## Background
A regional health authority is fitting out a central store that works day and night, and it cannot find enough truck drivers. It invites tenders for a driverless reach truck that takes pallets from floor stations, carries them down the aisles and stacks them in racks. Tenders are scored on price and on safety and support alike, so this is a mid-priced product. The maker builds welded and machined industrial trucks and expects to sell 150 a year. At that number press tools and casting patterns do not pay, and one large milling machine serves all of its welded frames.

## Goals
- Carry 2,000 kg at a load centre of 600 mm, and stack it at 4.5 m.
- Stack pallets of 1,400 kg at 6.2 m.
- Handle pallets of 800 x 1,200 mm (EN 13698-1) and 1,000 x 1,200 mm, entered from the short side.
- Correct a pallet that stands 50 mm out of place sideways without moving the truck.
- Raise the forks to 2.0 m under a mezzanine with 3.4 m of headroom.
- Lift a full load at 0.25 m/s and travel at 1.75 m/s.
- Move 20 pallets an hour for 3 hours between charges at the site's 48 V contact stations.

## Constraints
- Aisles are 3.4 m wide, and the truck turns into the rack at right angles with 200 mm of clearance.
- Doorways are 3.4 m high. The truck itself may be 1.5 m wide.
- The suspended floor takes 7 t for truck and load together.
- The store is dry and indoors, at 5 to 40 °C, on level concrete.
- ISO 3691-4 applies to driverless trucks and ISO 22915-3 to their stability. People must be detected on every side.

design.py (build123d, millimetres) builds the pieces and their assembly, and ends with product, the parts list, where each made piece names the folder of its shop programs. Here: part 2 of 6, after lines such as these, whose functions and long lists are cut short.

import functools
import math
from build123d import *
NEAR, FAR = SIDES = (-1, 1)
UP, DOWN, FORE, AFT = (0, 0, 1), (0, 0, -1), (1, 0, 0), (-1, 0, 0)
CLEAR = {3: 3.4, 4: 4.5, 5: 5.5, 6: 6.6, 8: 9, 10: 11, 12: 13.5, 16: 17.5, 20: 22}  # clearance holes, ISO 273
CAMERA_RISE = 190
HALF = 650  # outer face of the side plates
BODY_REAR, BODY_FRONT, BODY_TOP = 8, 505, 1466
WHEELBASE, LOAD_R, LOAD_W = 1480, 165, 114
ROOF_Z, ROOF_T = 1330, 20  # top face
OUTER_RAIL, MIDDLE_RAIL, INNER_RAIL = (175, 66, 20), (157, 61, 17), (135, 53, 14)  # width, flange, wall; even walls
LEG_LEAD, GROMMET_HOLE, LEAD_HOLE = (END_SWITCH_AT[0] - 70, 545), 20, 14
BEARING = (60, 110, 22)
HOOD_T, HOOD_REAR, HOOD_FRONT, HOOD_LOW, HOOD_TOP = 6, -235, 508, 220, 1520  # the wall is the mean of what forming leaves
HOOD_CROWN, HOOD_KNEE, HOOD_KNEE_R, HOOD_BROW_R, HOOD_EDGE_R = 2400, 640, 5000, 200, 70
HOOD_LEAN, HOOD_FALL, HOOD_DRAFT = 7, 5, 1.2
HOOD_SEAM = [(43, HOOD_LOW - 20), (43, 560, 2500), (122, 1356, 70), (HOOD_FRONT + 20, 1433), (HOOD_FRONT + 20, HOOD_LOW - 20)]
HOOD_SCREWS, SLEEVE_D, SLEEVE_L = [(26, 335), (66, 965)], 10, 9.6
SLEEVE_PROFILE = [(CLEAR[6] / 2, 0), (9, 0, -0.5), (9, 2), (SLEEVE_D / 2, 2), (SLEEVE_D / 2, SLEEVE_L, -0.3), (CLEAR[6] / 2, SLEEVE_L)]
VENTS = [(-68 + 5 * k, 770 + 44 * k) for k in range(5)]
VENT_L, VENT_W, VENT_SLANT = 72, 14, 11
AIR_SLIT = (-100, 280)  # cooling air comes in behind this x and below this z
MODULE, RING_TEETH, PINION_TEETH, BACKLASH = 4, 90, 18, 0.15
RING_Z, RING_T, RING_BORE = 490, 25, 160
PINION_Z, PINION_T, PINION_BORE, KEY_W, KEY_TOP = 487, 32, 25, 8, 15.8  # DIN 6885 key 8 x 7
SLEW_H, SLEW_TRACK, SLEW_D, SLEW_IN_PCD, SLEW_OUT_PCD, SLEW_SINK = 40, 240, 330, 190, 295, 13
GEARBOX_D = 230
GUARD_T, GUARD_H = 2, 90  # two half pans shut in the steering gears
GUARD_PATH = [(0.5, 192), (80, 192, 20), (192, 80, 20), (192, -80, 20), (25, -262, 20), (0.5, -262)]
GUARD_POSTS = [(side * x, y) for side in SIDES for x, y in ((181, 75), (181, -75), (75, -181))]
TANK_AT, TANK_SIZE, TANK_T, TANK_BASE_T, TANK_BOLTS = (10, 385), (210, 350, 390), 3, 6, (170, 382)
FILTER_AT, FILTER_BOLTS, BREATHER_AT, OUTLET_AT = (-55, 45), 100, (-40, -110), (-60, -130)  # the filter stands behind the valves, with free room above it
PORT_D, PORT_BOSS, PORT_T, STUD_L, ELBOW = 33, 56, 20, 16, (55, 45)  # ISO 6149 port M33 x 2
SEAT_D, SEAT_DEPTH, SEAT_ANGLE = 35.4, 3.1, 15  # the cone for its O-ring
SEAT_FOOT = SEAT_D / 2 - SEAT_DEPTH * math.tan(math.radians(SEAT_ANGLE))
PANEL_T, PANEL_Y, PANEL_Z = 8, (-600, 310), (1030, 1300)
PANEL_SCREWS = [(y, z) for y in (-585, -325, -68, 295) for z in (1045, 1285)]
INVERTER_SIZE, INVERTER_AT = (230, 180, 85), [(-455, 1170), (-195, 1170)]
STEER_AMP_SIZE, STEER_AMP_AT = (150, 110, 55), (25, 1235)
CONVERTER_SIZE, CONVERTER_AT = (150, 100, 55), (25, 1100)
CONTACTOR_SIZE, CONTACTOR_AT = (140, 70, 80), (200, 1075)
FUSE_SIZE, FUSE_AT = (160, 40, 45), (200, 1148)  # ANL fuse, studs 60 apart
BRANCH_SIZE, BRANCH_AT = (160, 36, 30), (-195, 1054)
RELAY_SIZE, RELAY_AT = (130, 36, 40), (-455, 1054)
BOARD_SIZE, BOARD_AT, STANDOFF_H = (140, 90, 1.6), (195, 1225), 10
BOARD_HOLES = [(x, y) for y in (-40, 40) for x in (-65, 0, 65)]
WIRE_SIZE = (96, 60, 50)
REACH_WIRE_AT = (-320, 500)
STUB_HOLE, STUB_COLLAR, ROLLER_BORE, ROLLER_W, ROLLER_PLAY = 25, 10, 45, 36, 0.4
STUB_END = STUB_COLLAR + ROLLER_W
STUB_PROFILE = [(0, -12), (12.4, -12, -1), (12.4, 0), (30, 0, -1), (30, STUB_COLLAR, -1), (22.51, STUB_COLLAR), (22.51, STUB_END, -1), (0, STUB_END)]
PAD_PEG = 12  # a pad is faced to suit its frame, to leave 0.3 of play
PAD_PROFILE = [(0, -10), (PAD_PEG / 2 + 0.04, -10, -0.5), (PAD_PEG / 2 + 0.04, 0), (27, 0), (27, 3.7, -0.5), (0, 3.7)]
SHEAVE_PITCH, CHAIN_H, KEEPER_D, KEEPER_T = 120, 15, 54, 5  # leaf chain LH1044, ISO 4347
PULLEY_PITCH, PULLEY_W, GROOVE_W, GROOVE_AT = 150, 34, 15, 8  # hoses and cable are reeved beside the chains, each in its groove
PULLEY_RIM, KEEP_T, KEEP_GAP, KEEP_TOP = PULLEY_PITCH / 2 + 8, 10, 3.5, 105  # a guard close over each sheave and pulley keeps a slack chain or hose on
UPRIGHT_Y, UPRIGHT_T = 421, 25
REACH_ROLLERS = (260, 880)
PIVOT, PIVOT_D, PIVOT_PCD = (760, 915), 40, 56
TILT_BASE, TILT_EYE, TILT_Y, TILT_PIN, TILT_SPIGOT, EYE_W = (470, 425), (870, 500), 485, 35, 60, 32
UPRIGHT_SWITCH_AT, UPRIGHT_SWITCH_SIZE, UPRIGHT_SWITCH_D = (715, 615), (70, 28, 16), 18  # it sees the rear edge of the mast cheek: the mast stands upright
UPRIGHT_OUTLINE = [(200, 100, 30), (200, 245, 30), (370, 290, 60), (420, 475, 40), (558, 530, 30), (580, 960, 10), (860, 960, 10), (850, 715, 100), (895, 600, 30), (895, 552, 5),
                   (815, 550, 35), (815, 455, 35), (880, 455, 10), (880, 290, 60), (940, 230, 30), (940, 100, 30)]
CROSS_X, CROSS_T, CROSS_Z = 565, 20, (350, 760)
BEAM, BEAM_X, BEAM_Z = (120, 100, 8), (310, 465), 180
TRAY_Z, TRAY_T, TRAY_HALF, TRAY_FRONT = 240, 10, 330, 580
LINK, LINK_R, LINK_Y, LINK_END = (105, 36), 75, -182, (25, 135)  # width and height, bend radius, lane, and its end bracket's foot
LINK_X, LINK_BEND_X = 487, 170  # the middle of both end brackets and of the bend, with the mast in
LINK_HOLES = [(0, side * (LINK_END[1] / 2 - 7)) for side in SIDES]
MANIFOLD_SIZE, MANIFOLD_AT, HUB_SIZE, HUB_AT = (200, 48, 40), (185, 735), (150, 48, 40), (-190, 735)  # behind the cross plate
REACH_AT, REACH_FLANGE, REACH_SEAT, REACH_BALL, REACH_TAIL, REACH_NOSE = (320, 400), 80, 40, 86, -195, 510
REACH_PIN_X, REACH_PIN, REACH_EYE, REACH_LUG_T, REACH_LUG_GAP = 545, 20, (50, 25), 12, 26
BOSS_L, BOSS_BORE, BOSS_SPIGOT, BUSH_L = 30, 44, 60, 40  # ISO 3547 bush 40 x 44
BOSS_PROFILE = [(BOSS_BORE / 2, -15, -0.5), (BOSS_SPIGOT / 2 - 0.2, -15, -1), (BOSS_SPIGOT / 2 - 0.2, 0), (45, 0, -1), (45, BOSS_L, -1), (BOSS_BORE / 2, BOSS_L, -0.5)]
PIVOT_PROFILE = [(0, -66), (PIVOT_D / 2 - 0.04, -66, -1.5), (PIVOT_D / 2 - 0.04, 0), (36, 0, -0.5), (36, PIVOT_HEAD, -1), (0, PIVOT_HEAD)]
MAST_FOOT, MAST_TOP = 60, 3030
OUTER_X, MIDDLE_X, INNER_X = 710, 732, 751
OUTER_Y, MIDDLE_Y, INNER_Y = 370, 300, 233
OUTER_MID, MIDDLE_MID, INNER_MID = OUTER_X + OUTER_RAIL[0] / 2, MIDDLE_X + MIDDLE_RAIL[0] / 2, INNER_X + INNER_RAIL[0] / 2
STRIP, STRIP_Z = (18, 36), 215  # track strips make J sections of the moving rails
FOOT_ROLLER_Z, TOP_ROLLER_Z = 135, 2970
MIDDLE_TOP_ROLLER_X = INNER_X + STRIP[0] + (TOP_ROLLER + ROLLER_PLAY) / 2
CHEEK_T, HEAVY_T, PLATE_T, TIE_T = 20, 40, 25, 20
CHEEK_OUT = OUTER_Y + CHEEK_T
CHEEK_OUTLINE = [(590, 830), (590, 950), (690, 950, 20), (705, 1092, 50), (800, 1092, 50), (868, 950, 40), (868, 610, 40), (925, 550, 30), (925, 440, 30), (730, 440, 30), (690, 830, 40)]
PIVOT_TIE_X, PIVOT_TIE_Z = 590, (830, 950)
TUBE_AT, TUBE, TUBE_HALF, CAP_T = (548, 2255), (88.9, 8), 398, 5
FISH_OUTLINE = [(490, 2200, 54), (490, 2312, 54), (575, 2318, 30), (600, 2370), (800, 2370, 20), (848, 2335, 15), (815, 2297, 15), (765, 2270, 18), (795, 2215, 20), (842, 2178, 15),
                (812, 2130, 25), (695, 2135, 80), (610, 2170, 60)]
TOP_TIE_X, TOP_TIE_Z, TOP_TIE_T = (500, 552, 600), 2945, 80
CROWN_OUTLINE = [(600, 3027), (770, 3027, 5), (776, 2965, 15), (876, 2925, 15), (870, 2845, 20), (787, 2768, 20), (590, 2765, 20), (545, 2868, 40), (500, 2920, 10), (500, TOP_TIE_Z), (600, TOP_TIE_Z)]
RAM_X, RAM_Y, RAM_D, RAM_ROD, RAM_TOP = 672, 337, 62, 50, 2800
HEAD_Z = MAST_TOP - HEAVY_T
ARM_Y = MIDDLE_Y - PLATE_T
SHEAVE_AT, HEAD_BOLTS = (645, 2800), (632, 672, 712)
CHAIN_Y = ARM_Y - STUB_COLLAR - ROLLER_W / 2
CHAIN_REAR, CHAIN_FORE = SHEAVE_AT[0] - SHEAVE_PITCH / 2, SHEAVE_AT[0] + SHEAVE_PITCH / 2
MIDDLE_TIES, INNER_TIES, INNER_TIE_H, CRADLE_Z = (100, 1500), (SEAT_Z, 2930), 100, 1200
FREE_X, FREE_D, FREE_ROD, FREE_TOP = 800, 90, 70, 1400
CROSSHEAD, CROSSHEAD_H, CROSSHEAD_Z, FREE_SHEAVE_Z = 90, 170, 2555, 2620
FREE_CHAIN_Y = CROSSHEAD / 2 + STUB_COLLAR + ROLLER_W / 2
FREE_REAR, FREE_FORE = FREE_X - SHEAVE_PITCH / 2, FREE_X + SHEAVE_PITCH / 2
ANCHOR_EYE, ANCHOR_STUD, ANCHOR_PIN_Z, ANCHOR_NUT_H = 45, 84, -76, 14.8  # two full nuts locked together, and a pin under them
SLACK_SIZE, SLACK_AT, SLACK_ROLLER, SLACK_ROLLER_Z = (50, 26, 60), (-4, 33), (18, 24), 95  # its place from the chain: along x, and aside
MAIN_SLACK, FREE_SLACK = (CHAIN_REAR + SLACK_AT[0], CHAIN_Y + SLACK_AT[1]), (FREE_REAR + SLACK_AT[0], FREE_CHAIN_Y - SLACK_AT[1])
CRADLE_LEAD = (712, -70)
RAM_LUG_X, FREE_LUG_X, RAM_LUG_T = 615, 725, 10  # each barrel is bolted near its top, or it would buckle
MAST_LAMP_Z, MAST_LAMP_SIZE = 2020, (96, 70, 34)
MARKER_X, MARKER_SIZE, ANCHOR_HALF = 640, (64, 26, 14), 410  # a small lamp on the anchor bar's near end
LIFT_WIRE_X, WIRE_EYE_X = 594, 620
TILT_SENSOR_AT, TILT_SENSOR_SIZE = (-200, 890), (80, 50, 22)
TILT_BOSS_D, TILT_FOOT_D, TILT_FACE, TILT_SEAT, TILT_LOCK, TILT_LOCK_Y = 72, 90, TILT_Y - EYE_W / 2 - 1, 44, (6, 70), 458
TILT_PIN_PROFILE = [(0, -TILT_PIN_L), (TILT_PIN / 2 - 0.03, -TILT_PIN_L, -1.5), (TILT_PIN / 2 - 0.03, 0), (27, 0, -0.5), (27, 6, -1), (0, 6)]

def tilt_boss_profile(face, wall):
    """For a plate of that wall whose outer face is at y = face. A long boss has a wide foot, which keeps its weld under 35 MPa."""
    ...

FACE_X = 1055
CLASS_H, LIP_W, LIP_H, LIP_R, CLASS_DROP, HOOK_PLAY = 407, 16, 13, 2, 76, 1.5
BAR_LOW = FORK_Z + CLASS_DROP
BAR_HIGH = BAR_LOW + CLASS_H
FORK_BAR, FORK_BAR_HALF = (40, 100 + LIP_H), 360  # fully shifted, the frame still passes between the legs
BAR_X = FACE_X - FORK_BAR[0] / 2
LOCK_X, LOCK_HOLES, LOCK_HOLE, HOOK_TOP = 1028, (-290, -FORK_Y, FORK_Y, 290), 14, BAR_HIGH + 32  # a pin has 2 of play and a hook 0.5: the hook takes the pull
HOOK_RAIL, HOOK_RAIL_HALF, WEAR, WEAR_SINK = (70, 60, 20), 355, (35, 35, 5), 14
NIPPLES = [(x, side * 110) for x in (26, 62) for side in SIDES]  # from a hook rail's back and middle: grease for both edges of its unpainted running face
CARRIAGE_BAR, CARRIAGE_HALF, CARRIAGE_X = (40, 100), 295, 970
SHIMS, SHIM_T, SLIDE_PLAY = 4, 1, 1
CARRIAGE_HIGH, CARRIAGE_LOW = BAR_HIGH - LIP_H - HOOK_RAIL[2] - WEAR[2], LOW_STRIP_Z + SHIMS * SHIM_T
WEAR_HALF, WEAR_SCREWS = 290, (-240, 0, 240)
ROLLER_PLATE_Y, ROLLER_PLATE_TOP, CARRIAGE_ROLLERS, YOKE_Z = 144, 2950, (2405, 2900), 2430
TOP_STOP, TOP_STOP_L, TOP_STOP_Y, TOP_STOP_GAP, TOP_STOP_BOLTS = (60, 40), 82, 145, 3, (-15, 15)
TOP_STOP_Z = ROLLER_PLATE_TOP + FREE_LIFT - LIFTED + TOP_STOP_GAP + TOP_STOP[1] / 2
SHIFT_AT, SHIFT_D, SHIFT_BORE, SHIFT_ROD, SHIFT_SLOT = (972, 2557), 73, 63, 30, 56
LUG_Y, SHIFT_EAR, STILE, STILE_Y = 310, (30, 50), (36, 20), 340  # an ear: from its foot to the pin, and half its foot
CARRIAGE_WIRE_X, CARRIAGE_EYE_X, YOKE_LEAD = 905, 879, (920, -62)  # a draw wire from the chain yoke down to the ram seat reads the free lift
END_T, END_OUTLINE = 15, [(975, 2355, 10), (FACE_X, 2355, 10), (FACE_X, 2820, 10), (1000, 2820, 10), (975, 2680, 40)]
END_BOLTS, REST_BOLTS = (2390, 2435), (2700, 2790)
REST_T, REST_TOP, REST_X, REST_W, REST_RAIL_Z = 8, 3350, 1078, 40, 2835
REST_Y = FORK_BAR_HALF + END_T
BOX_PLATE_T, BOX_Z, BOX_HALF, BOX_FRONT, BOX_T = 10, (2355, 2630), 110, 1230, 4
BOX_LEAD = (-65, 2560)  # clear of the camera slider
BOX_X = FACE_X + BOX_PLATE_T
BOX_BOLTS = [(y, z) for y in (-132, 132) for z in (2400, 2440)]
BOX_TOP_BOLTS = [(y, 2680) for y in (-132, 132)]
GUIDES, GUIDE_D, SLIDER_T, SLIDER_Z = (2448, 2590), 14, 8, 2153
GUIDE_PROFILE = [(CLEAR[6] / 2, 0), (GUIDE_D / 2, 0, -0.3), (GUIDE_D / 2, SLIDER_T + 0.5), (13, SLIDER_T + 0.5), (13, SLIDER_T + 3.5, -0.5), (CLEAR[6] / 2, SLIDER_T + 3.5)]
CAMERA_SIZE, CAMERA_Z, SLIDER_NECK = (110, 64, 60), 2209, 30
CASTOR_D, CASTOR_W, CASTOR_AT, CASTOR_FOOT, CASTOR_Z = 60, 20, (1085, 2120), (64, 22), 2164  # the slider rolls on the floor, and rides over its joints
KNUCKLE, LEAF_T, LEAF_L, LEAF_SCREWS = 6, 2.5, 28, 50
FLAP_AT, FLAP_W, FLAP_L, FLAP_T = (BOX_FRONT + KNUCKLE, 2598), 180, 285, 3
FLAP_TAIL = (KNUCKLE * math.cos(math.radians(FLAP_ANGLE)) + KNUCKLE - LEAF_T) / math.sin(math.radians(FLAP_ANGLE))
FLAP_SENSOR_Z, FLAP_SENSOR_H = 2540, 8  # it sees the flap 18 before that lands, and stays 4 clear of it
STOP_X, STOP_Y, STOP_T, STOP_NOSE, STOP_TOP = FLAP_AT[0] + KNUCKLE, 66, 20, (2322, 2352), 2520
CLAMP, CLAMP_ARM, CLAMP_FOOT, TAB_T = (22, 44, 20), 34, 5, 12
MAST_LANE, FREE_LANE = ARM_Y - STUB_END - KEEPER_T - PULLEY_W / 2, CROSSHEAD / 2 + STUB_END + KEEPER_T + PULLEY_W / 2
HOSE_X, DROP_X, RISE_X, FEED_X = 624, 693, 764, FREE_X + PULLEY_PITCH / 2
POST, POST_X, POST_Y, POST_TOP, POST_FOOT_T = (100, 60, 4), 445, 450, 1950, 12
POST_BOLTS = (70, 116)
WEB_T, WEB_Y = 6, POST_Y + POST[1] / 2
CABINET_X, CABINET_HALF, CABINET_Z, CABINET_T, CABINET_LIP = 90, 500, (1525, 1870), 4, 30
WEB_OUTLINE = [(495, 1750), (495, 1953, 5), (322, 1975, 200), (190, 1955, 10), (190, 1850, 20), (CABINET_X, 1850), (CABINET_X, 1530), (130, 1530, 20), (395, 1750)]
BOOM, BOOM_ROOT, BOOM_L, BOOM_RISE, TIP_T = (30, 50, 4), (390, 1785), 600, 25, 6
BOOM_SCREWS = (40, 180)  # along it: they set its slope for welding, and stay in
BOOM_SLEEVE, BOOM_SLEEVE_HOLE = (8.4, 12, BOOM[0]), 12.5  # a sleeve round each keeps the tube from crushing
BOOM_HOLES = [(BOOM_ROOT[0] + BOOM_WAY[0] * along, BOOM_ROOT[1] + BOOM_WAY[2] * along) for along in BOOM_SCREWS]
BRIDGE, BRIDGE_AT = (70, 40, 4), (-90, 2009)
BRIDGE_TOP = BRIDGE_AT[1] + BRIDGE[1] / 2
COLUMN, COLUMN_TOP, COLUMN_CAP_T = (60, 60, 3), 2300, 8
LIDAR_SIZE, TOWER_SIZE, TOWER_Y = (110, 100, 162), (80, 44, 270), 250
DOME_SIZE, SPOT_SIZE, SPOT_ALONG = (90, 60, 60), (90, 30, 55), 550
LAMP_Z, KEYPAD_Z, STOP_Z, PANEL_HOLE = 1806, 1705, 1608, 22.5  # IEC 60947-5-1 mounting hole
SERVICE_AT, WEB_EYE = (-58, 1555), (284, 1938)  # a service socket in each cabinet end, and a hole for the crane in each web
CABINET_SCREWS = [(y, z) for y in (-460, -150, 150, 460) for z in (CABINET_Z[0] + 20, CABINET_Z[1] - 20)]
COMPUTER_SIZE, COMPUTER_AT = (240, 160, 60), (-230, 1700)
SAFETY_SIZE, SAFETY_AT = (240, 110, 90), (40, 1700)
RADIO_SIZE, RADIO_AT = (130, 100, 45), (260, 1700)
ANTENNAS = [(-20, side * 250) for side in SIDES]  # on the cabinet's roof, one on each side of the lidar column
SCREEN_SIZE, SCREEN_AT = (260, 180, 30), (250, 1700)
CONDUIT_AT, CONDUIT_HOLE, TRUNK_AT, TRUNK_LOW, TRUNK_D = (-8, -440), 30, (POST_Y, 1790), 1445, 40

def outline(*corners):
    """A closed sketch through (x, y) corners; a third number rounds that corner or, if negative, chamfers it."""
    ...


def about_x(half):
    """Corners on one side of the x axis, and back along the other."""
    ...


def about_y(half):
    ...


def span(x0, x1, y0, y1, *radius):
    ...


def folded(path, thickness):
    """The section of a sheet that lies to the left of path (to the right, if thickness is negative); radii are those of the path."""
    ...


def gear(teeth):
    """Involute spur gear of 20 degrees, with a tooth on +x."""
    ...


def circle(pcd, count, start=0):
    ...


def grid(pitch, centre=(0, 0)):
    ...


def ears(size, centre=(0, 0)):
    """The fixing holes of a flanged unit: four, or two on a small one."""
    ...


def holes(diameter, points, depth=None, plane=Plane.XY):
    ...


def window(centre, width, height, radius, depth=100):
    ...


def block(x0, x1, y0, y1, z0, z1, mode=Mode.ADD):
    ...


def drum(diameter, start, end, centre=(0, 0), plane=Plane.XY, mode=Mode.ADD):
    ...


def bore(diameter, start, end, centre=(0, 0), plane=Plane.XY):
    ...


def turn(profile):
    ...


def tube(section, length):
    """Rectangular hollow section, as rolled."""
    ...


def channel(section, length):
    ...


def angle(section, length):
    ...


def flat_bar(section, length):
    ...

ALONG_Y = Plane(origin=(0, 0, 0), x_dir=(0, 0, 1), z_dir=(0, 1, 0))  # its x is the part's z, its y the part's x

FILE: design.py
def hood_body(inset, front, low):
    """The hood's outer form, or with inset the room inside it, drawn on to x = front and down to z = low."""
    lean, fall, draft = (math.radians(a) for a in (HOOD_LEAN, HOOD_FALL, HOOD_DRAFT))
    rear, knee = HOOD_REAR + inset, HOOD_KNEE - inset * math.tan(lean / 2)
    top = Axis((HOOD_FRONT, 0, HOOD_TOP - inset), (math.cos(fall), 0, math.sin(fall)))
    brow, end = Axis((rear, 0, knee), (math.sin(lean), 0, math.cos(lean))).intersect(top), top.position + top.direction * 200
    profile = outline((rear, low), (rear, knee, HOOD_KNEE_R - inset), (brow.X, brow.Z, HOOD_BROW_R - inset), (end.X, end.Z), (end.X, low))
    plan = outline(*about_x([(x, HALF + HOOD_T - inset + x * math.tan(draft)) for x in (2 * HOOD_REAR, front)]))
    with BuildPart() as body:
        revolve(Plane.XZ * profile, Axis((HOOD_REAR + HOOD_CROWN, 0, 0), UP))
        extrude(plan, 2 * HOOD_TOP, mode=Mode.INTERSECT)
        cheeks = body.faces().filter_by(GeomType.PLANE).filter_by(lambda face: abs(face.normal_at().Y) > 0.9)
        fillet([e for e in cheeks.edges() if e.center().X < front - 1 and e.center().Z > low + 1], HOOD_EDGE_R - inset)
    return body.part


POST_NOTCH = span(POST_X - POST[0] / 2 - 8, HOOD_FRONT + 20, POST_Y - POST[1] / 2 - 6, POST_Y + POST[1] / 2 + 6, 6)
SLIT_OUTLINE = span(2 * HOOD_REAR, AIR_SLIT[0], HOOD_LOW - 20, AIR_SLIT[1])


def make_hood():
    outer, room = hood_body(0, HOOD_FRONT + 30, HOOD_LOW - 90), hood_body(HOOD_T, HOOD_FRONT + 50, HOOD_LOW - 110)
    with BuildPart() as hood:
        add(outer)
        add(room, mode=Mode.SUBTRACT)
        block(2 * HOOD_REAR, HOOD_FRONT, -2 * HALF, 2 * HALF, HOOD_LOW, 2 * HOOD_TOP, Mode.INTERSECT)
        for cut in (HOOD_SEAM, SLIT_OUTLINE):
            extrude(Plane.XZ * outline(*cut), 2 * HALF, both=True, mode=Mode.SUBTRACT)
        for side in SIDES:
            extrude(Plane.XY.offset(BODY_TOP) * outline(*[(x, side * y, r) for x, y, r in POST_NOTCH]), 100, mode=Mode.SUBTRACT)
            with BuildSketch(Plane.XZ.offset(side * HALF)):
                with Locations(*VENTS):
                    SlotOverall(VENT_L, VENT_W, rotation=VENT_SLANT)
            extrude(amount=55, both=True, mode=Mode.SUBTRACT)
        holes(SLEEVE_D + 0.5, HOOD_SCREWS, 2 * HALF, Plane.XZ)
    return hood.part


def make_hood_sleeve():  # takes the screw's force, and lets the hood expand
    with BuildPart() as sleeve:
        turn(SLEEVE_PROFILE)
    return sleeve.part


# ---------------------------------------------------------------- steering gears, tank and controller panel

def make_ring_gear():
    with BuildPart() as ring:
        extrude(gear(RING_TEETH), RING_T)
        holes(RING_BORE, [(0, 0)])
        holes(CLEAR[10], circle(SLEW_IN_PCD, 8, 22.5))
    return ring.part


def make_steering_pinion():
    with BuildPart() as pinion:
        extrude(gear(PINION_TEETH), PINION_T)
        holes(PINION_BORE, [(0, 0)])
        block(0, KEY_TOP, -KEY_W / 2, KEY_W / 2, 0, PINION_T, Mode.SUBTRACT)
    return pinion.part


def make_guard_wall():
    with BuildPart() as wall:
        extrude(folded(GUARD_PATH, GUARD_T), (GUARD_H - 1) / 2, both=True)
    return wall.part


def make_guard_floor():
    with BuildPart() as floor:
        for sketch in (outline(*GUARD_PATH), folded(GUARD_PATH, 3 * GUARD_T)):
            extrude(sketch, GUARD_T / 2, both=True)
        holes(GEARBOX_D + 6, [(0, 0)])
        holes(CLEAR[5], [(x, y) for x, y in GUARD_POSTS if x > 0])
    return floor.part


TANK_X, TANK_Y, TANK_H = TANK_SIZE[0] / 2, TANK_SIZE[1] / 2, TANK_SIZE[2]


def make_tank_wall():  # two make the four sides
    with BuildPart() as wall:
        extrude(folded([(TANK_X, -TANK_Y + TANK_T), (TANK_X, TANK_Y, 7), (-TANK_X, TANK_Y)], TANK_T), TANK_H)
    return wall.part


def make_tank_base():
    with BuildPart() as base:
        extrude(outline(*span(-TANK_X - 6, TANK_X + 6, -TANK_BOLTS[1] / 2 - 14, TANK_BOLTS[1] / 2 + 14, 8)), TANK_BASE_T)
        holes(CLEAR[10], grid(TANK_BOLTS))
        holes(PORT_D + 3, [OUTLET_AT])
    return base.part


def make_tank_lid():
    with BuildPart() as lid:
        extrude(outline(*span(-TANK_X - 4, TANK_X + 4, -TANK_Y - 4, TANK_Y + 4, 8)), TANK_BASE_T)
        holes(72, [FILTER_AT])
        holes(6, [(FILTER_AT[0], FILTER_AT[1] + i * FILTER_BOLTS / 2) for i in SIDES])
        holes(PORT_D + 3, [BREATHER_AT])
    return lid.part


def port_profile(bore=PORT_D):
    """A boss with the seal cone of ISO 6149-1, which runs into the bore at 45 degrees."""
    foot = PORT_T - SEAT_DEPTH
    return [(bore / 2, 0), (PORT_BOSS / 2, 0, -1), (PORT_BOSS / 2, PORT_T, -1), (SEAT_D / 2, PORT_T), (SEAT_FOOT, foot), (bore / 2, foot - SEAT_FOOT + bore / 2)]


def make_tank_boss():  # tapped M33 x 2
    with BuildPart() as boss:
        turn(port_profile())
    return boss.part


PANEL_UNITS = [*[(INVERTER_SIZE, p) for p in INVERTER_AT], (STEER_AMP_SIZE, STEER_AMP_AT), (CONVERTER_SIZE, CONVERTER_AT), (CONTACTOR_SIZE, CONTACTOR_AT), (FUSE_SIZE, FUSE_AT),
               (BRANCH_SIZE, BRANCH_AT), (RELAY_SIZE, RELAY_AT)]


def make_controller_panel():  # spreads the inverters' heat into the bulkhead
    with BuildPart() as panel:
        extrude(outline(*span(*PANEL_Y, *PANEL_Z, 8)), PANEL_T)
        holes(CLEAR[8], PANEL_SCREWS)
        holes(5, [p for size, centre in PANEL_UNITS for p in ears(size, centre)])
        holes(3, [(BOARD_AT[0] + x, BOARD_AT[1] + y) for x, y in BOARD_HOLES])
    return panel.part


def make_valve_board():
    with BuildPart() as board:
        extrude(outline(*span(-BOARD_SIZE[0] / 2, BOARD_SIZE[0] / 2, -BOARD_SIZE[1] / 2, BOARD_SIZE[1] / 2)), BOARD_SIZE[2])
        holes(3.2, BOARD_HOLES)
    return board.part


# ---------------------------------------------------------------- reach carriage

def make_upright():
    with BuildPart() as plate:
        extrude(outline(*UPRIGHT_OUTLINE), UPRIGHT_T)
        holes(STUB_HOLE, [(x, LOAD_R) for x in REACH_ROLLERS])
        holes(TILT_SPIGOT, [TILT_BASE])
        holes(PIVOT_D, [PIVOT])
        holes(6, [(PIVOT[0] + x, PIVOT[1] + y) for x, y in circle(PIVOT_PCD, 2)])
        holes(UPRIGHT_SWITCH_D + 1, [UPRIGHT_SWITCH_AT])
        holes(4, ears(UPRIGHT_SWITCH_SIZE, UPRIGHT_SWITCH_AT), 14, Plane.XY.offset(UPRIGHT_T))
    return plate.part


def make_cross_plate():
    with BuildPart() as plate:
        extrude(outline(*span(-UPRIGHT_Y, UPRIGHT_Y, *CROSS_Z)), CROSS_T)
        window((0, 485), 500, 170, 40)
        window((0, 665), 600, 90, 40)
        window(REACH_AT, REACH_EYE[0], REACH_LUG_GAP, 8)  # room for the rod's eye
        holes(5, ears(MANIFOLD_SIZE, MANIFOLD_AT) + ears(HUB_SIZE, HUB_AT))
        holes(4, [REACH_WIRE_AT], 12)  # the draw wire's end stud
    return plate.part


def make_cross_beam():
    with BuildPart() as beam:
        tube(BEAM, 2 * UPRIGHT_Y)
        holes(7, [(0, UPRIGHT_Y)], BEAM[1], Plane.XZ.offset(BEAM[1]))  # vent
    return beam.part


def make_reach_lug():
    with BuildPart() as lug:
        extrude(outline(*about_x([(CROSS_X - REACH_PIN_X, 40), (-25, 22, 20)])), REACH_LUG_T)
        holes(REACH_PIN, [(0, 0)])
    return lug.part


def make_chain_shelf():
    with BuildPart() as shelf:
        extrude(outline(*about_x([(CROSS_X - LINK_X, LINK_END[1] / 2 + 6), (-LINK_END[0], LINK_END[1] / 2 + 6, 10)])), TRAY_T)
        holes(6, LINK_HOLES)
    return shelf.part


def make_roller_stub():
    with BuildPart() as stub:
        turn(STUB_PROFILE)
        bore(PAD_PEG, STUB_END - 14, STUB_END)
    return stub.part


def make_sheave_stub():  # tapped M12 for its keeper
    with BuildPart() as stub:
        turn(STUB_PROFILE)
        bore(12, STUB_END - 30, STUB_END)
    return stub.part


def make_side_pad():
    with BuildPart() as pad:
        turn(PAD_PROFILE)
    return pad.part


def make_keeper():
    with BuildPart() as keeper:
        drum(KEEPER_D, 0, KEEPER_T)
        holes(CLEAR[12], [(0, 0)])
    return keeper.part


def make_pivot_pin():
    with BuildPart() as pin:
        turn(PIVOT_PROFILE)
        holes(CLEAR[6], circle(PIVOT_PCD, 2))
    return pin.part


def make_pivot_boss():
    with BuildPart() as boss:
        turn(BOSS_PROFILE)
    return boss.part


def make_tilt_boss(face=CHEEK_OUT, wall=CHEEK_T):
    with BuildPart() as boss:
        turn(tilt_boss_profile(face, wall))
        holes(TILT_LOCK[0], [(TILT_LOCK_Y - face, 0)], plane=ALONG_Y)
    return boss.part


def make_tilt_pin():
    with BuildPart() as pin:
        turn(TILT_PIN_PROFILE)
        holes(TILT_LOCK[0], [(TILT_LOCK_Y - TILT_FACE - EYE_W - 2, 0)], plane=ALONG_Y)
    return pin.part


# ---------------------------------------------------------------- outer mast

RAIL_L = MAST_TOP - MAST_FOOT


def make_outer_rail():
    with BuildPart() as rail:
        channel(OUTER_RAIL, RAIL_L)
        holes(STUB_HOLE, [(TOP_ROLLER_Z - MAST_FOOT, 0)], plane=ALONG_Y)
        holes(5, [(MAST_LAMP_Z - MAST_FOOT, x) for x, _ in ears(MAST_LAMP_SIZE)], plane=ALONG_Y)
    return rail.part


def make_mast_foot():
    with BuildPart() as foot:
        extrude(outline(*about_x([(555, 400, 40), (800, 400, 10), (800, OUTER_Y), (OUTER_X, OUTER_Y), (OUTER_X, MIDDLE_Y + 5), (610, MIDDLE_Y + 5, 10)])), HEAVY_T)
        holes(10, [(OUTER_X, side * OUTER_Y) for side in SIDES])  # corner reliefs
        holes(CLEAR[16], [(RAM_X, side * RAM_Y) for side in SIDES])
    return foot.part


def make_mast_cheek():
    with BuildPart() as cheek:
        extrude(outline(*CHEEK_OUTLINE), CHEEK_T)
        holes(BOSS_SPIGOT, [PIVOT])
        holes(TILT_SPIGOT, [TILT_EYE])
    return cheek.part


def make_pivot_tie():
    with BuildPart() as tie:
        extrude(outline(*span(-OUTER_Y, OUTER_Y, *PIVOT_TIE_Z)), TIE_T)
        holes(5, ears(TILT_SENSOR_SIZE, TILT_SENSOR_AT))
    return tie.part


def make_fish_plate():
    with BuildPart() as plate:
        extrude(outline(*FISH_OUTLINE), CHEEK_T)
        holes(TUBE[0] + 0.1, [TUBE_AT])
    return plate.part


def make_tie_tube():
    with BuildPart() as tie:
        drum(TUBE[0], 0, 2 * TUBE_HALF)
        bore(TUBE[0] - 2 * TUBE[1], 0, 2 * TUBE_HALF)
        holes(7, [(0, TUBE_HALF)], TUBE[0], Plane.XZ.offset(TUBE[0]))  # vent
    return tie.part


def make_tube_cap():
    with BuildPart() as cap:
        drum(TUBE[0] - 6.9, 0, CAP_T)
    return cap.part


def make_anchor_bar():  # holds the main chains, the tops of the rams, the hoses and the lift encoder
    guard = RAM_X - RAM_D / 2 - 2
    with BuildPart() as bar:
        extrude(outline(*about_x([(550, 330, 30), (590, ANCHOR_HALF, 20), (780, ANCHOR_HALF, 10), (780, OUTER_Y), (guard, OUTER_Y, 10), (guard, MIDDLE_Y + 8, 5), (611, MIDDLE_Y + 8, 5)])), HEAVY_T)
        holes(CLEAR[16], [(CHAIN_REAR, side * CHAIN_Y) for side in SIDES])
        top = Plane.XY.offset(HEAVY_T)
        holes(12, [(RAM_LUG_X, side * RAM_Y) for side in SIDES], 24, top)
        holes(8, [(HOSE_X - CLAMP_ARM, side * MAST_LANE) for side in SIDES], 18, top)
        holes(4, [p for side in SIDES for p in ears(SLACK_SIZE, (MAIN_SLACK[0], side * MAIN_SLACK[1]))], 14, top)
        holes(5, [(LIFT_WIRE_X, y) for y, _ in ears(WIRE_SIZE)], 14, top)
        holes(4, ears(MARKER_SIZE, (MARKER_X, HEAVY_T / 2)), 14, Plane.XZ.offset(ANCHOR_HALF))
    return bar.part


def make_crown_plate():
    with BuildPart() as plate:
        extrude(outline(*CROWN_OUTLINE), CHEEK_T)
    return plate.part


def make_top_tie():
    rear, waist, front = TOP_TIE_X
    with BuildPart() as tie:
        extrude(outline(*about_x([(rear, 400, 5), (front, 400), (front, OUTER_Y - 2), (waist, 300, 30)])), TOP_TIE_T)
    return tie.part


# ---------------------------------------------------------------- middle and inner mast

def make_middle_rail(side=NEAR):
    with BuildPart() as rail:
        channel(MIDDLE_RAIL, RAIL_L)
        holes(STUB_HOLE, [(z - MAST_FOOT, side * (MIDDLE_MID - x)) for x, z in ((OUTER_MID, FOOT_ROLLER_Z), (MIDDLE_TOP_ROLLER_X, TOP_ROLLER_Z))], plane=ALONG_Y)
    return rail.part


def make_inner_rail(side=NEAR):
    with BuildPart() as rail:
        channel(INNER_RAIL, RAIL_L)
        holes(STUB_HOLE, [(FOOT_ROLLER_Z - MAST_FOOT, side * (INNER_MID - MIDDLE_MID))], plane=ALONG_Y)
    return rail.part


def make_track_strip():
    with BuildPart() as strip:
        flat_bar(STRIP, MAST_TOP - STRIP_Z)
    return strip.part


def make_middle_tie():
    with BuildPart() as tie:
        extrude(outline(*about_x([(639, MIDDLE_Y, 20), (MIDDLE_X, MIDDLE_Y), (MIDDLE_X, ARM_Y - 2), (673, ARM_Y - 2, 5)])), HEAVY_T)
    return tie.part


def make_head_arm():
    with BuildPart() as arm:
        extrude(outline((614, 2750, 30), (MIDDLE_X, 2700), (MIDDLE_X, HEAD_Z), (614, HEAD_Z)), PLATE_T)
        holes(STUB_HOLE, [SHEAVE_AT])
        holes(12, [(PLATE_T / 2, x) for x in HEAD_BOLTS], 34, ALONG_Y.offset(HEAD_Z))
    return arm.part


def make_head_plate():  # the main rams push on its ends
    with BuildPart() as plate:
        extrude(outline(*about_x([(612, OUTER_Y - 5, 10), (OUTER_X - 3, OUTER_Y - 5, 10), (OUTER_X - 3, MIDDLE_Y + 2), (MIDDLE_X - 2, MIDDLE_Y + 2, 3), (MIDDLE_X - 2, ARM_Y - 5, 3), (680, ARM_Y - 25, 20)])), HEAVY_T)
        holes(CLEAR[12], [(x, side * (ARM_Y + PLATE_T / 2)) for side in SIDES for x in HEAD_BOLTS])
        holes(CLEAR[16], [(RAM_X, side * RAM_Y) for side in SIDES])
        holes(4, [(WIRE_EYE_X, 0)], 12)  # the draw wire's end stud
    return plate.part


def make_inner_tie(top=False):
    with BuildPart() as tie:
        extrude(outline(*span(-INNER_Y + 6, INNER_Y - 6, 0, INNER_TIE_H)), TIE_T)
        if top:
            holes(16, [(side * TOP_STOP_Y + y, TOP_STOP_Z - INNER_TIES[1]) for side in SIDES for y in TOP_STOP_BOLTS])
    return tie.part


def make_carriage_stop():
    with BuildPart() as stop:
        flat_bar(TOP_STOP, TOP_STOP_L)
        holes(CLEAR[16], [(y, 0) for y in TOP_STOP_BOLTS])
    return stop.part


def make_ram_seat():
    with BuildPart() as seat:
        extrude(outline(*about_x([(690, INNER_Y - 6, 10), (INNER_X, INNER_Y - 6), (INNER_X, 52, 10), (FREE_X + 45, 52, 30), (CARRIAGE_EYE_X + 12, 16, 8)])), HEAVY_T)
        holes(CLEAR[16], [(FREE_X, 0)])
        holes(4, [(CARRIAGE_EYE_X, 0)], 12, Plane.XY.offset(HEAVY_T))  # the draw wire's end stud
    return seat.part


def make_chain_bar():
    with BuildPart() as bar:
        extrude(outline(*about_x([(678, CHAIN_Y + 23, 10), (MIDDLE_X - 3, CHAIN_Y + 23, 5), (MIDDLE_X - 3, INNER_Y - 6), (INNER_X, INNER_Y - 6)])), PLATE_T)
        holes(CLEAR[16], [(CHAIN_FORE, side * CHAIN_Y) for side in SIDES])
    return bar.part


def make_cradle():  # holds the top of the free-lift ram and anchors its chains
    with BuildPart() as cradle:
        extrude(outline(*about_x([(695, 184, 10), (INNER_X - TIE_T, 184, 6), (INNER_X - TIE_T, INNER_Y - 6), (INNER_X, INNER_Y - 6), (INNER_X, 95, 10), (785, 70, 10)])), HEAVY_T)
        holes(FREE_D + 3, [(FREE_X, 0)])
        holes(CLEAR[16], [(FREE_REAR, side * FREE_CHAIN_Y) for side in SIDES])
        holes(12, [(FREE_LUG_X, 0)], 24, Plane.XY.offset(HEAVY_T))
        holes(8, [(RISE_X - CLAMP_ARM, side * FREE_LANE) for side in SIDES], 18, Plane.XY.offset(HEAVY_T))
        holes(4, [p for side in SIDES for p in ears(SLACK_SIZE, (FREE_SLACK[0], side * FREE_SLACK[1]))], 14, Plane.XY.offset(HEAVY_T))
        holes(LEAD_HOLE, [CRADLE_LEAD])
    return cradle.part


def make_clamp_tab():  # carries a hose clamp, whose hoses pass at the origin
    with BuildPart() as tab:
        extrude(outline(*span(CLAMP[0] / 2 + 2, INNER_X - DROP_X, -CLAMP[1] / 2, ROLLER_PLATE_Y - FREE_LANE, 3)), TAB_T)
        holes(8, [(CLAMP_ARM, 0)])
    return tab.part


def make_chain_guard():  # x runs from its wall along the sheave's axis, and y up from that axis
    chain, pulley = (SHEAVE_PITCH + CHAIN_H) / 2 + KEEP_GAP, PULLEY_RIM + KEEP_GAP
    end = STUB_END + KEEPER_T + PULLEY_W
    with BuildPart() as guard:
        extrude(outline((0, chain), (STUB_END, chain, 2), (STUB_END, pulley, 2), (end, pulley, 3), (end, KEEP_TOP, 6), (0, KEEP_TOP)), KEEP_T / 2, both=True)
    return guard.part


def make_crosshead():
    with BuildPart() as head:
        flat_bar((CROSSHEAD, CROSSHEAD), CROSSHEAD_H)
        holes(CLEAR[16], [(0, 0)])
        holes(STUB_HOLE, [(FREE_SHEAVE_Z - CROSSHEAD_Z, 0)], plane=ALONG_Y)
    return head.part


# ---------------------------------------------------------------- fork carriage, shift frame and forks

def make_roller_plate():
    clear, nose = CARRIAGE_X - 32, CARRIAGE_X + CARRIAGE_BAR[0] - 2
    low, high, rod, slot = CARRIAGE_LOW + CARRIAGE_BAR[1], CARRIAGE_HIGH - CARRIAGE_BAR[1], SHIFT_AT[1], SHIFT_SLOT / 2
    with BuildPart() as plate:
        extrude(outline((775, 2345, 20), (clear, 2345, 20), (clear, YOKE_Z), (CARRIAGE_X, YOKE_Z), (CARRIAGE_X, low), (nose, low), (nose, rod - slot),
                        (SHIFT_AT[0] - slot, rod - slot, slot - 3), (SHIFT_AT[0] - slot, rod + slot, slot - 3), (nose, rod + slot), (nose, high), (CARRIAGE_X, high),
                        (CARRIAGE_X, high + 58), (clear, high + 58), (clear, 2780, 40), (870, ROLLER_PLATE_TOP, 30), (775, ROLLER_PLATE_TOP, 10)), PLATE_T)
        holes(STUB_HOLE, [(INNER_MID, z) for z in CARRIAGE_ROLLERS])
    return plate.part


def make_carriage_bar():
    with BuildPart() as bar:
        flat_bar(CARRIAGE_BAR, 2 * CARRIAGE_HALF)
        holes(5, [(CARRIAGE_HALF + y, 0) for y in WEAR_SCREWS], 22, ALONG_Y.offset(CARRIAGE_BAR[1] / 2))
    return bar.part


def make_wear_strip():
    with BuildPart() as strip:
        angle(WEAR, 2 * WEAR_HALF)
        with Locations(Plane.XZ):
            with Locations(*[(WEAR[2] + CARRIAGE_BAR[0] / 2, WEAR_HALF + y) for y in WEAR_SCREWS]):
                CounterSinkHole(CLEAR[5] / 2, WEAR_SINK / 2, 2 * WEAR[2], 90)
    return strip.part


def make_shim():
    with BuildPart() as shim:
        extrude(outline(*span(CARRIAGE_BAR[0] / 2 + WEAR[2] - WEAR[0], CARRIAGE_BAR[0] / 2 - 1, -WEAR_HALF, WEAR_HALF, 2)), SHIM_T)
        holes(CLEAR[5], [(0, y) for y in WEAR_SCREWS])
    return shim.part


def make_chain_yoke():
    with BuildPart() as yoke:
        extrude(outline(*span(FREE_FORE - 25, CARRIAGE_X, -ROLLER_PLATE_Y, ROLLER_PLATE_Y)), PLATE_T)
        holes(FREE_D + 16, [(FREE_X, 0)])
        holes(CLEAR[16], [(FREE_FORE, side * FREE_CHAIN_Y) for side in SIDES])
        holes(5, [(CARRIAGE_WIRE_X, y) for y, _ in ears(WIRE_SIZE)], 14)
        holes(LEAD_HOLE, [YOKE_LEAD])
    return yoke.part

def make_fork_bar(upper=True):
    """Along z; y = 0 is the top of its lip, and +x the face."""
    thick, high = FORK_BAR
    with BuildPart() as bar:
        extrude(outline(*span(-thick / 2, thick / 2, -high, -LIP_H)), FORK_BAR_HALF, both=True)
        drop = (lambda z: z - BAR_HIGH) if upper else (lambda z: BAR_LOW - z)
        for end in SIDES:
            for z in REST_BOLTS[:1] if upper else END_BOLTS:
                bore(12, end * (FORK_BAR_HALF - 32), end * FORK_BAR_HALF, (0, drop(z)))
        holes(8, [(drop(z), y) for y, z in (BOX_TOP_BOLTS if upper else BOX_BOLTS)], 22, Plane.YZ.offset(thick / 2))
        if upper:
            holes(LOCK_HOLE, [(y, LOCK_X - BAR_X) for y in LOCK_HOLES], 14, ALONG_Y.offset(-LIP_H))
    return bar.part


def make_fork_lip():  # welded on instead of rolled with its bar
    with BuildPart() as lip:
        extrude(outline(*span(-LIP_W / 2, LIP_W / 2, -LIP_H / 2, LIP_H / 2, LIP_R)), 2 * FORK_BAR_HALF)
    return lip.part


def make_hook_rail():  # a hot-rolled hook section, drawn as a sharp angle
    with BuildPart() as rail:
        angle(HOOK_RAIL, 2 * HOOK_RAIL_HALF)
        holes(8, [(HOOK_RAIL_HALF + y, x) for x, y in NIPPLES], plane=ALONG_Y)  # tapped M8 x 1
    return rail.part


STILE_Z = (BAR_LOW + FORK_BAR[1], BAR_HIGH - FORK_BAR[1])


def make_stile():
    with BuildPart() as stile:
        flat_bar(STILE, STILE_Z[1] - STILE_Z[0])
    return stile.part


def make_shift_lug():  # the far stile, which carries the ears for the shift cylinder's rod
    back, nose = FACE_X - FORK_BAR[0], SHIFT_AT[0] - REACH_GRIP / 2 - 6
    with BuildPart() as stile:
        low, high = (SHIFT_AT[1] + way * (SHIFT_EAR[1] + 2) for way in SIDES)
        extrude(outline((back, STILE_Z[0]), (FACE_X - 4, STILE_Z[0]), (FACE_X - 4, STILE_Z[1]), (back, STILE_Z[1]), (back, high, 4), (nose, high, 5), (nose, low, 5), (back, low, 4)), HEAVY_T)
    return stile.part


def make_shift_ear():
    with BuildPart() as ear:
        extrude(outline(*about_x([SHIFT_EAR, (SHIFT_EAR[0] - 8, SHIFT_EAR[1], 5), (-25, 20, 18)])), REACH_LUG_T)
        holes(REACH_PIN, [(0, 0)])
    return ear.part


def make_end_plate():
    with BuildPart() as plate:
        extrude(outline(*END_OUTLINE), END_T)
        holes(CLEAR[12], [(BAR_X, z) for z in (*END_BOLTS, REST_BOLTS[0])])
        holes(12, [(BAR_X, REST_BOLTS[1])])
    return plate.part


def make_backrest():
    foot = REST_BOLTS[0] - 30
    side = outline((995, foot, 10), (REST_X, foot, 10), (REST_X, REST_TOP + 10), (REST_X - REST_W, REST_TOP + 10), (REST_X - REST_W, 3000), (995, 2830))
    wide = REST_Y + REST_T
    with BuildPart() as hoop:
        extrude(Plane.YZ * folded([(wide, foot), (wide, REST_TOP, 20), (-wide, REST_TOP, 20), (-wide, foot)], REST_T), REST_X)
        extrude(Plane.XZ * side, 2 * wide, both=True, mode=Mode.INTERSECT)
        holes(CLEAR[12], [(BAR_X, z) for z in REST_BOLTS], 2 * wide, Plane.XZ)
    return hoop.part


def make_backrest_rail():
    with BuildPart() as rail:
        flat_bar((REST_T, REST_W), 2 * REST_Y)
    return rail.part


SLAT_Z = REST_RAIL_Z + REST_W / 2


def make_slat():
    with BuildPart() as slat:
        flat_bar((REST_T, REST_W), REST_TOP - REST_T - SLAT_Z)
    return slat.part


BOX_EAR = 148


def make_box_plate():
    with BuildPart() as plate:
        extrude(outline(*span(-BOX_EAR, BOX_EAR, BOX_Z[0], 2700, 8)), BOX_PLATE_T)
        holes(CLEAR[8], BOX_BOLTS + BOX_TOP_BOLTS)
        holes(6, [(0, z) for z in GUIDES])
        holes(GROMMET_HOLE, [BOX_LEAD])
    return plate.part


def make_pallet_stop():
    low, high = STOP_NOSE
    with BuildPart() as stop:
        extrude(outline((BOX_X, BOX_Z[0] + 2), (STOP_X - 40, low, 20), (STOP_X, low, 2), (STOP_X, high, 2), (STOP_X - 28, high, 10), (BOX_X + 20, STOP_TOP, 10), (BOX_X, STOP_TOP)), STOP_T)
    return stop.part


def make_sensor_box():
    half = [(BOX_EAR, BOX_X + BOX_T), (BOX_HALF, BOX_X + BOX_T, 4), (BOX_HALF, BOX_FRONT, 20)]
    with BuildPart() as box:
        extrude(Plane.XY.offset(BOX_Z[0]) * folded([(x, y, *r) for y, x, *r in about_y(half)], -BOX_T), BOX_Z[1] - BOX_Z[0])
        holes(CLEAR[8], BOX_BOLTS, 2 * BOX_T, Plane.YZ.offset(BOX_X))
        holes(4, [(i * LEAF_SCREWS / 2, FLAP_AT[1] + LEAF_L - 14) for i in SIDES], 2 * BOX_T, Plane.YZ.offset(BOX_FRONT))
        holes(12, [(0, FLAP_SENSOR_Z)], 2 * BOX_T, Plane.YZ.offset(BOX_FRONT))  # tapped M12 x 1
    return box.part


def make_box_lid():
    with BuildPart() as lid:
        extrude(outline(*about_x([(BOX_X + 1, BOX_HALF), (BOX_FRONT, BOX_HALF, 20)])), BOX_T)
        window((BOX_X, 0), 2 * (SLIDER_T + 3), 2 * (SLIDER_NECK + 3), 2)  # the camera slider rises through it
    return lid.part


def make_flap():
    with BuildPart() as flap:
        extrude(outline((-FLAP_W / 2, -FLAP_L, 15), (FLAP_W / 2, -FLAP_L, 15), (FLAP_W / 2, 0, 5), (LEAF_SCREWS / 2 - 8, 0), (LEAF_SCREWS / 2 - 8, FLAP_TAIL), (8 - LEAF_SCREWS / 2, FLAP_TAIL),
                        (8 - LEAF_SCREWS / 2, 0), (-FLAP_W / 2, 0, 5)), FLAP_T)
        holes(CLEAR[4], [(i * LEAF_SCREWS / 2, 10 - LEAF_L) for i in SIDES])
    return flap.part


def make_camera_slider():
    with BuildPart() as slider:
        extrude(outline(*about_y([(58, SLIDER_Z, 10), (58, CAMERA_Z + 35, 10), (SLIDER_NECK, CAMERA_Z + 60, 20), (SLIDER_NECK, GUIDES[1] + 20, 10)])), SLIDER_T)
        with BuildSketch():
            with Locations((0, (GUIDES[0] - CAMERA_RISE + GUIDES[1]) / 2)):
                SlotOverall(GUIDES[1] - GUIDES[0] + CAMERA_RISE + GUIDE_D + 0.4, GUIDE_D + 0.4, rotation=90)
        extrude(amount=SLIDER_T, mode=Mode.SUBTRACT)
        holes(5, ears(CAMERA_SIZE, (0, CAMERA_Z)) + ears(CASTOR_FOOT, (0, CASTOR_Z)))
    return slider.part


def make_guide_bush():
    with BuildPart() as bush:
        turn(GUIDE_PROFILE)
    return bush.part


# ---------------------------------------------------------------- sensor frame

POST_Z = ROOF_Z + POST_FOOT_T


def make_post_foot():
    with BuildPart() as foot:
        extrude(outline(*span(-POST[0] / 2 - 5, POST[0] / 2 + 5, -80, 80, 8)), POST_FOOT_T)
        holes(CLEAR[12], grid(POST_BOLTS))
    return foot.part


def make_post():
    with BuildPart() as post:
        tube(POST, POST_TOP - POST_Z)
        holes(TRUNK_D, [(0, z - POST_Z) for z in (TRUNK_LOW, TRUNK_AT[1])], POST[0] / 2, Plane.YZ.offset(-POST[0] / 2))  # cable way
    return post.part


def make_post_cap():
    with BuildPart() as cap:
        extrude(outline(*span(2 - POST[0] / 2, POST[0] / 2 - 2, 2 - POST[1] / 2, POST[1] / 2 - 2, 6)), CABINET_T)
    return cap.part


def make_web():
    with BuildPart() as web:
        extrude(outline(*WEB_OUTLINE), WEB_T)
        holes(25, [WEB_EYE])
        holes(8, BOOM_HOLES)
    return web.part


def make_boom():
    with BuildPart() as boom:
        tube(BOOM, BOOM_L)
        holes(4, [(x + SPOT_ALONG, 0) for x, _ in ears(SPOT_SIZE)], BOOM[1] / 2, ALONG_Y.offset(-BOOM[1] / 2))
        holes(BOOM_SLEEVE_HOLE, [(0, along) for along in BOOM_SCREWS], plane=Plane.YZ)
    return boom.part


def make_boom_tip():
    with BuildPart() as tip:
        extrude(outline(*span(-DOME_SIZE[0] / 2, DOME_SIZE[0] / 2, -DOME_SIZE[1] / 2, DOME_SIZE[1] / 2, 6)), TIP_T)
        holes(5, ears(DOME_SIZE))
    return tip.part


BRIDGE_HALF = WEB_Y + WEB_T


def make_bridge():
    with BuildPart() as bridge:
        tube(BRIDGE, 2 * BRIDGE_HALF)
        top, bottom = ALONG_Y.offset(BRIDGE[1] / 2), ALONG_Y.offset(-BRIDGE[1] / 2)
        holes(26, [(BRIDGE_HALF, 0)], BRIDGE[1] / 2, top)  # cable ways
        holes(14, [(BRIDGE_HALF - TOWER_Y, 0)], BRIDGE[1] / 2, top)
        holes(CONDUIT_HOLE, [(BRIDGE_HALF + side * CONDUIT_AT[1], 0) for side in SIDES], BRIDGE[1] / 2, bottom)
        holes(4, ears(TOWER_SIZE, (BRIDGE_HALF - TOWER_Y, 0)), BRIDGE[1] / 2, top)
    return bridge.part


def make_lidar_column():
    with BuildPart() as column:
        tube(COLUMN, COLUMN_TOP - BRIDGE_TOP)
    return column.part


def make_lidar_plate():
    with BuildPart() as plate:
        extrude(outline(*span(-LIDAR_SIZE[0] / 2, LIDAR_SIZE[0] / 2, -LIDAR_SIZE[1] / 2, LIDAR_SIZE[1] / 2, 8)), COLUMN_CAP_T)
        holes(5, ears(LIDAR_SIZE))
        holes(26, [(0, 0)])
    return plate.part


CABINET_UNITS = [(COMPUTER_SIZE, COMPUTER_AT), (SAFETY_SIZE, SAFETY_AT), (RADIO_SIZE, RADIO_AT)]
SHELL_HALF, CABINET_R = CABINET_HALF - CABINET_T, 2 * CABINET_T


def make_cabinet_shell():
    low, high = CABINET_Z
    path = [(-CABINET_X, low + CABINET_LIP), (-CABINET_X, low, CABINET_R), (CABINET_X, low, CABINET_R), (CABINET_X, high, CABINET_R), (-CABINET_X, high, CABINET_R), (-CABINET_X, high - CABINET_LIP)]
    with BuildPart() as shell:
        extrude(Plane.XZ * folded(path, CABINET_T), SHELL_HALF, both=True)
        front = Plane.YZ.offset(CABINET_X)
        holes(4, CABINET_SCREWS, 2 * CABINET_T, Plane.YZ.offset(-CABINET_X))
        holes(4, [p for size, centre in CABINET_UNITS for p in ears(size, centre)], 2 * CABINET_T, front)
        holes(TRUNK_D, [(side * TRUNK_AT[0], TRUNK_AT[1]) for side in SIDES], 2 * CABINET_T, front)
        holes(CONDUIT_HOLE, [CONDUIT_AT], 2 * CABINET_T, Plane.XY.offset(high))
        holes(PANEL_HOLE, ANTENNAS, 2 * CABINET_T, Plane.XY.offset(high))
    return shell.part


PANEL_HOLES = [(0, LAMP_Z), (0, KEYPAD_Z), (0, STOP_Z), SERVICE_AT]


def make_cabinet_end():
    with BuildPart() as end:
        extrude(outline(*span(-CABINET_X, CABINET_X, *CABINET_Z, CABINET_R)), CABINET_T)
        holes(PANEL_HOLE, PANEL_HOLES)
    return end.part


def make_cabinet_door():
    with BuildPart() as door:
        extrude(outline(*span(-SHELL_HALF, SHELL_HALF, CABINET_Z[0] + CABINET_R, CABINET_Z[1] - CABINET_R, 6)), CABINET_T)
        window(SCREEN_AT, SCREEN_SIZE[0] - 40, SCREEN_SIZE[1] - 20, 4)
        holes(4, ears(SCREEN_SIZE, SCREEN_AT))
        holes(CLEAR[4], CABINET_SCREWS)
    return door.part


# ---------------------------------------------------------------- bought: fasteners, bearings and wheels

CAP_HEADS = {3: 5.5, 4: 7, 5: 8.5, 6: 10, 8: 13, 10: 16, 12: 18, 16: 24, 20: 30}
BUTTON_HEADS = {4: 7.6, 5: 9.5, 6: 10.5, 8: 14, 10: 17.5}
NUT_FLATS = {4: 7, 16: 24}


@functools.cache
def make_screw(standard, d, length):
    heads = {"ISO4762": [(CAP_HEADS[d] / 2, 0), (CAP_HEADS[d] / 2, d, -d / 10), (0, d)],
             "ISO7380": [(BUTTON_HEADS.get(d, 0) / 2, 0), (BUTTON_HEADS.get(d, 0) / 2, 0.08 * d), (0.7 * d, 0.36 * d), (0.38 * d, 0.55 * d), (0, 0.55 * d)],
             "ISO10642": [(1.12 * d, 0), (0, 0)]}
    head = heads[standard]
    with BuildPart() as screw:
        turn([(0, -length), (d / 2, -length, -d / 10), (d / 2, -0.62 * d if standard == "ISO10642" else 0), *head])
        with BuildSketch(Plane.XY.offset(head[-1][1])):
            RegularPolygon((0.4 if standard == "ISO4762" else 0.3) * d, 6, major_radius=False)
        extrude(amount=-0.4 * d, mode=Mode.SUBTRACT)
    return screw.part


def hexagon(flats, start, end):
    with BuildSketch(Plane.XY.offset(start)) as sketch:
        RegularPolygon(flats / 2, 6, major_radius=False)
    extrude(sketch.sketch, end - start)


@functools.cache
def make_lock_nut(d):
    with BuildPart() as nut:
        hexagon(NUT_FLATS[d], 0, 0.9 * d)
        drum(0.9 * NUT_FLATS[d], 0, 1.2 * d)
        holes(d, [(0, 0)])
    return nut.part


def make_nut(d, flats, height):
    with BuildPart() as nut:
        hexagon(flats, 0, height)
        holes(d, [(0, 0)])
    return nut.part


def make_ring(inside, outside, width):
    with BuildPart() as ring:
        turn(span(inside / 2, outside / 2, 0, width, -min(1, width / 5, (outside - inside) / 10)))
    return ring.part


def make_bearing_ring(outer, size=BEARING):
    inside, outside, width = size
    seat, track = (outside if outer else inside) / 2, (inside + outside) / 4 + 0.04 * outer
    with BuildPart() as ring:
        turn([(seat, 0, -1), (track, 0), (track, width / 2 - 5), (track + 4, width / 2), (track, width / 2 + 5), (track, width), (seat, width, -1)])
    return ring.part


def make_axle_nut():  # KM10
    with BuildPart() as nut:
        turn(span(25, 35, 0, 11, -0.5))
        with PolarLocations(35, 4):
            Box(5, 6, 30, mode=Mode.SUBTRACT)
    return nut.part


def make_tyre(rim, radius, width):
    with BuildPart() as tyre:
        turn([(rim / 2, 0), (radius, 0, 8), (radius, width, 8), (rim / 2, width)])
    return tyre.part


def make_sheave():
    tread, rim = (SHEAVE_PITCH - CHAIN_H) / 2, SHEAVE_PITCH / 2 + 2
    with BuildPart() as sheave:
        turn([(ROLLER_BORE / 2, 0), (rim, 0), (rim, 5), (tread, 5), (tread, ROLLER_W - 5), (rim, ROLLER_W - 5), (rim, ROLLER_W), (ROLLER_BORE / 2, ROLLER_W)])
    return sheave.part


def make_hose_pulley():
    tread, ridge, half = (PULLEY_PITCH - GROOVE_W) / 2, PULLEY_PITCH / 2 + 2, PULLEY_W / 2
    inner, outer = GROOVE_AT - GROOVE_W / 2, GROOVE_AT + GROOVE_W / 2
    section = about_x([(6.1, half), (PULLEY_RIM, half), (PULLEY_RIM, outer), (tread, outer, 7), (tread, inner, 7), (ridge, inner)])
    with BuildPart() as pulley:
        turn([(r, z + half, *corner) for r, z, *corner in section])
    return pulley.part


def make_chain_anchor():  # with its adjusting nut
    with BuildPart() as anchor:
        drum(16, -ANCHOR_STUD, 20)
        hexagon(24, 0, 8)
        block(-12, 12, -15, 15, 20, ANCHOR_EYE + 12)
        block(-12, 12, -11, 11, 32, ANCHOR_EYE + 12, Mode.SUBTRACT)
        drum(6, -15, 15, (ANCHOR_EYE, 0), ALONG_Y)
        holes(4, [(0, ANCHOR_PIN_Z)], plane=Plane.YZ)
    return anchor.part


def make_spring_pin(d, length):  # its slit is left out
    with BuildPart() as pin:
        turn(span(0.3 * d, d / 2 + 0.02, -length / 2, length / 2, -0.3))
    return pin.part
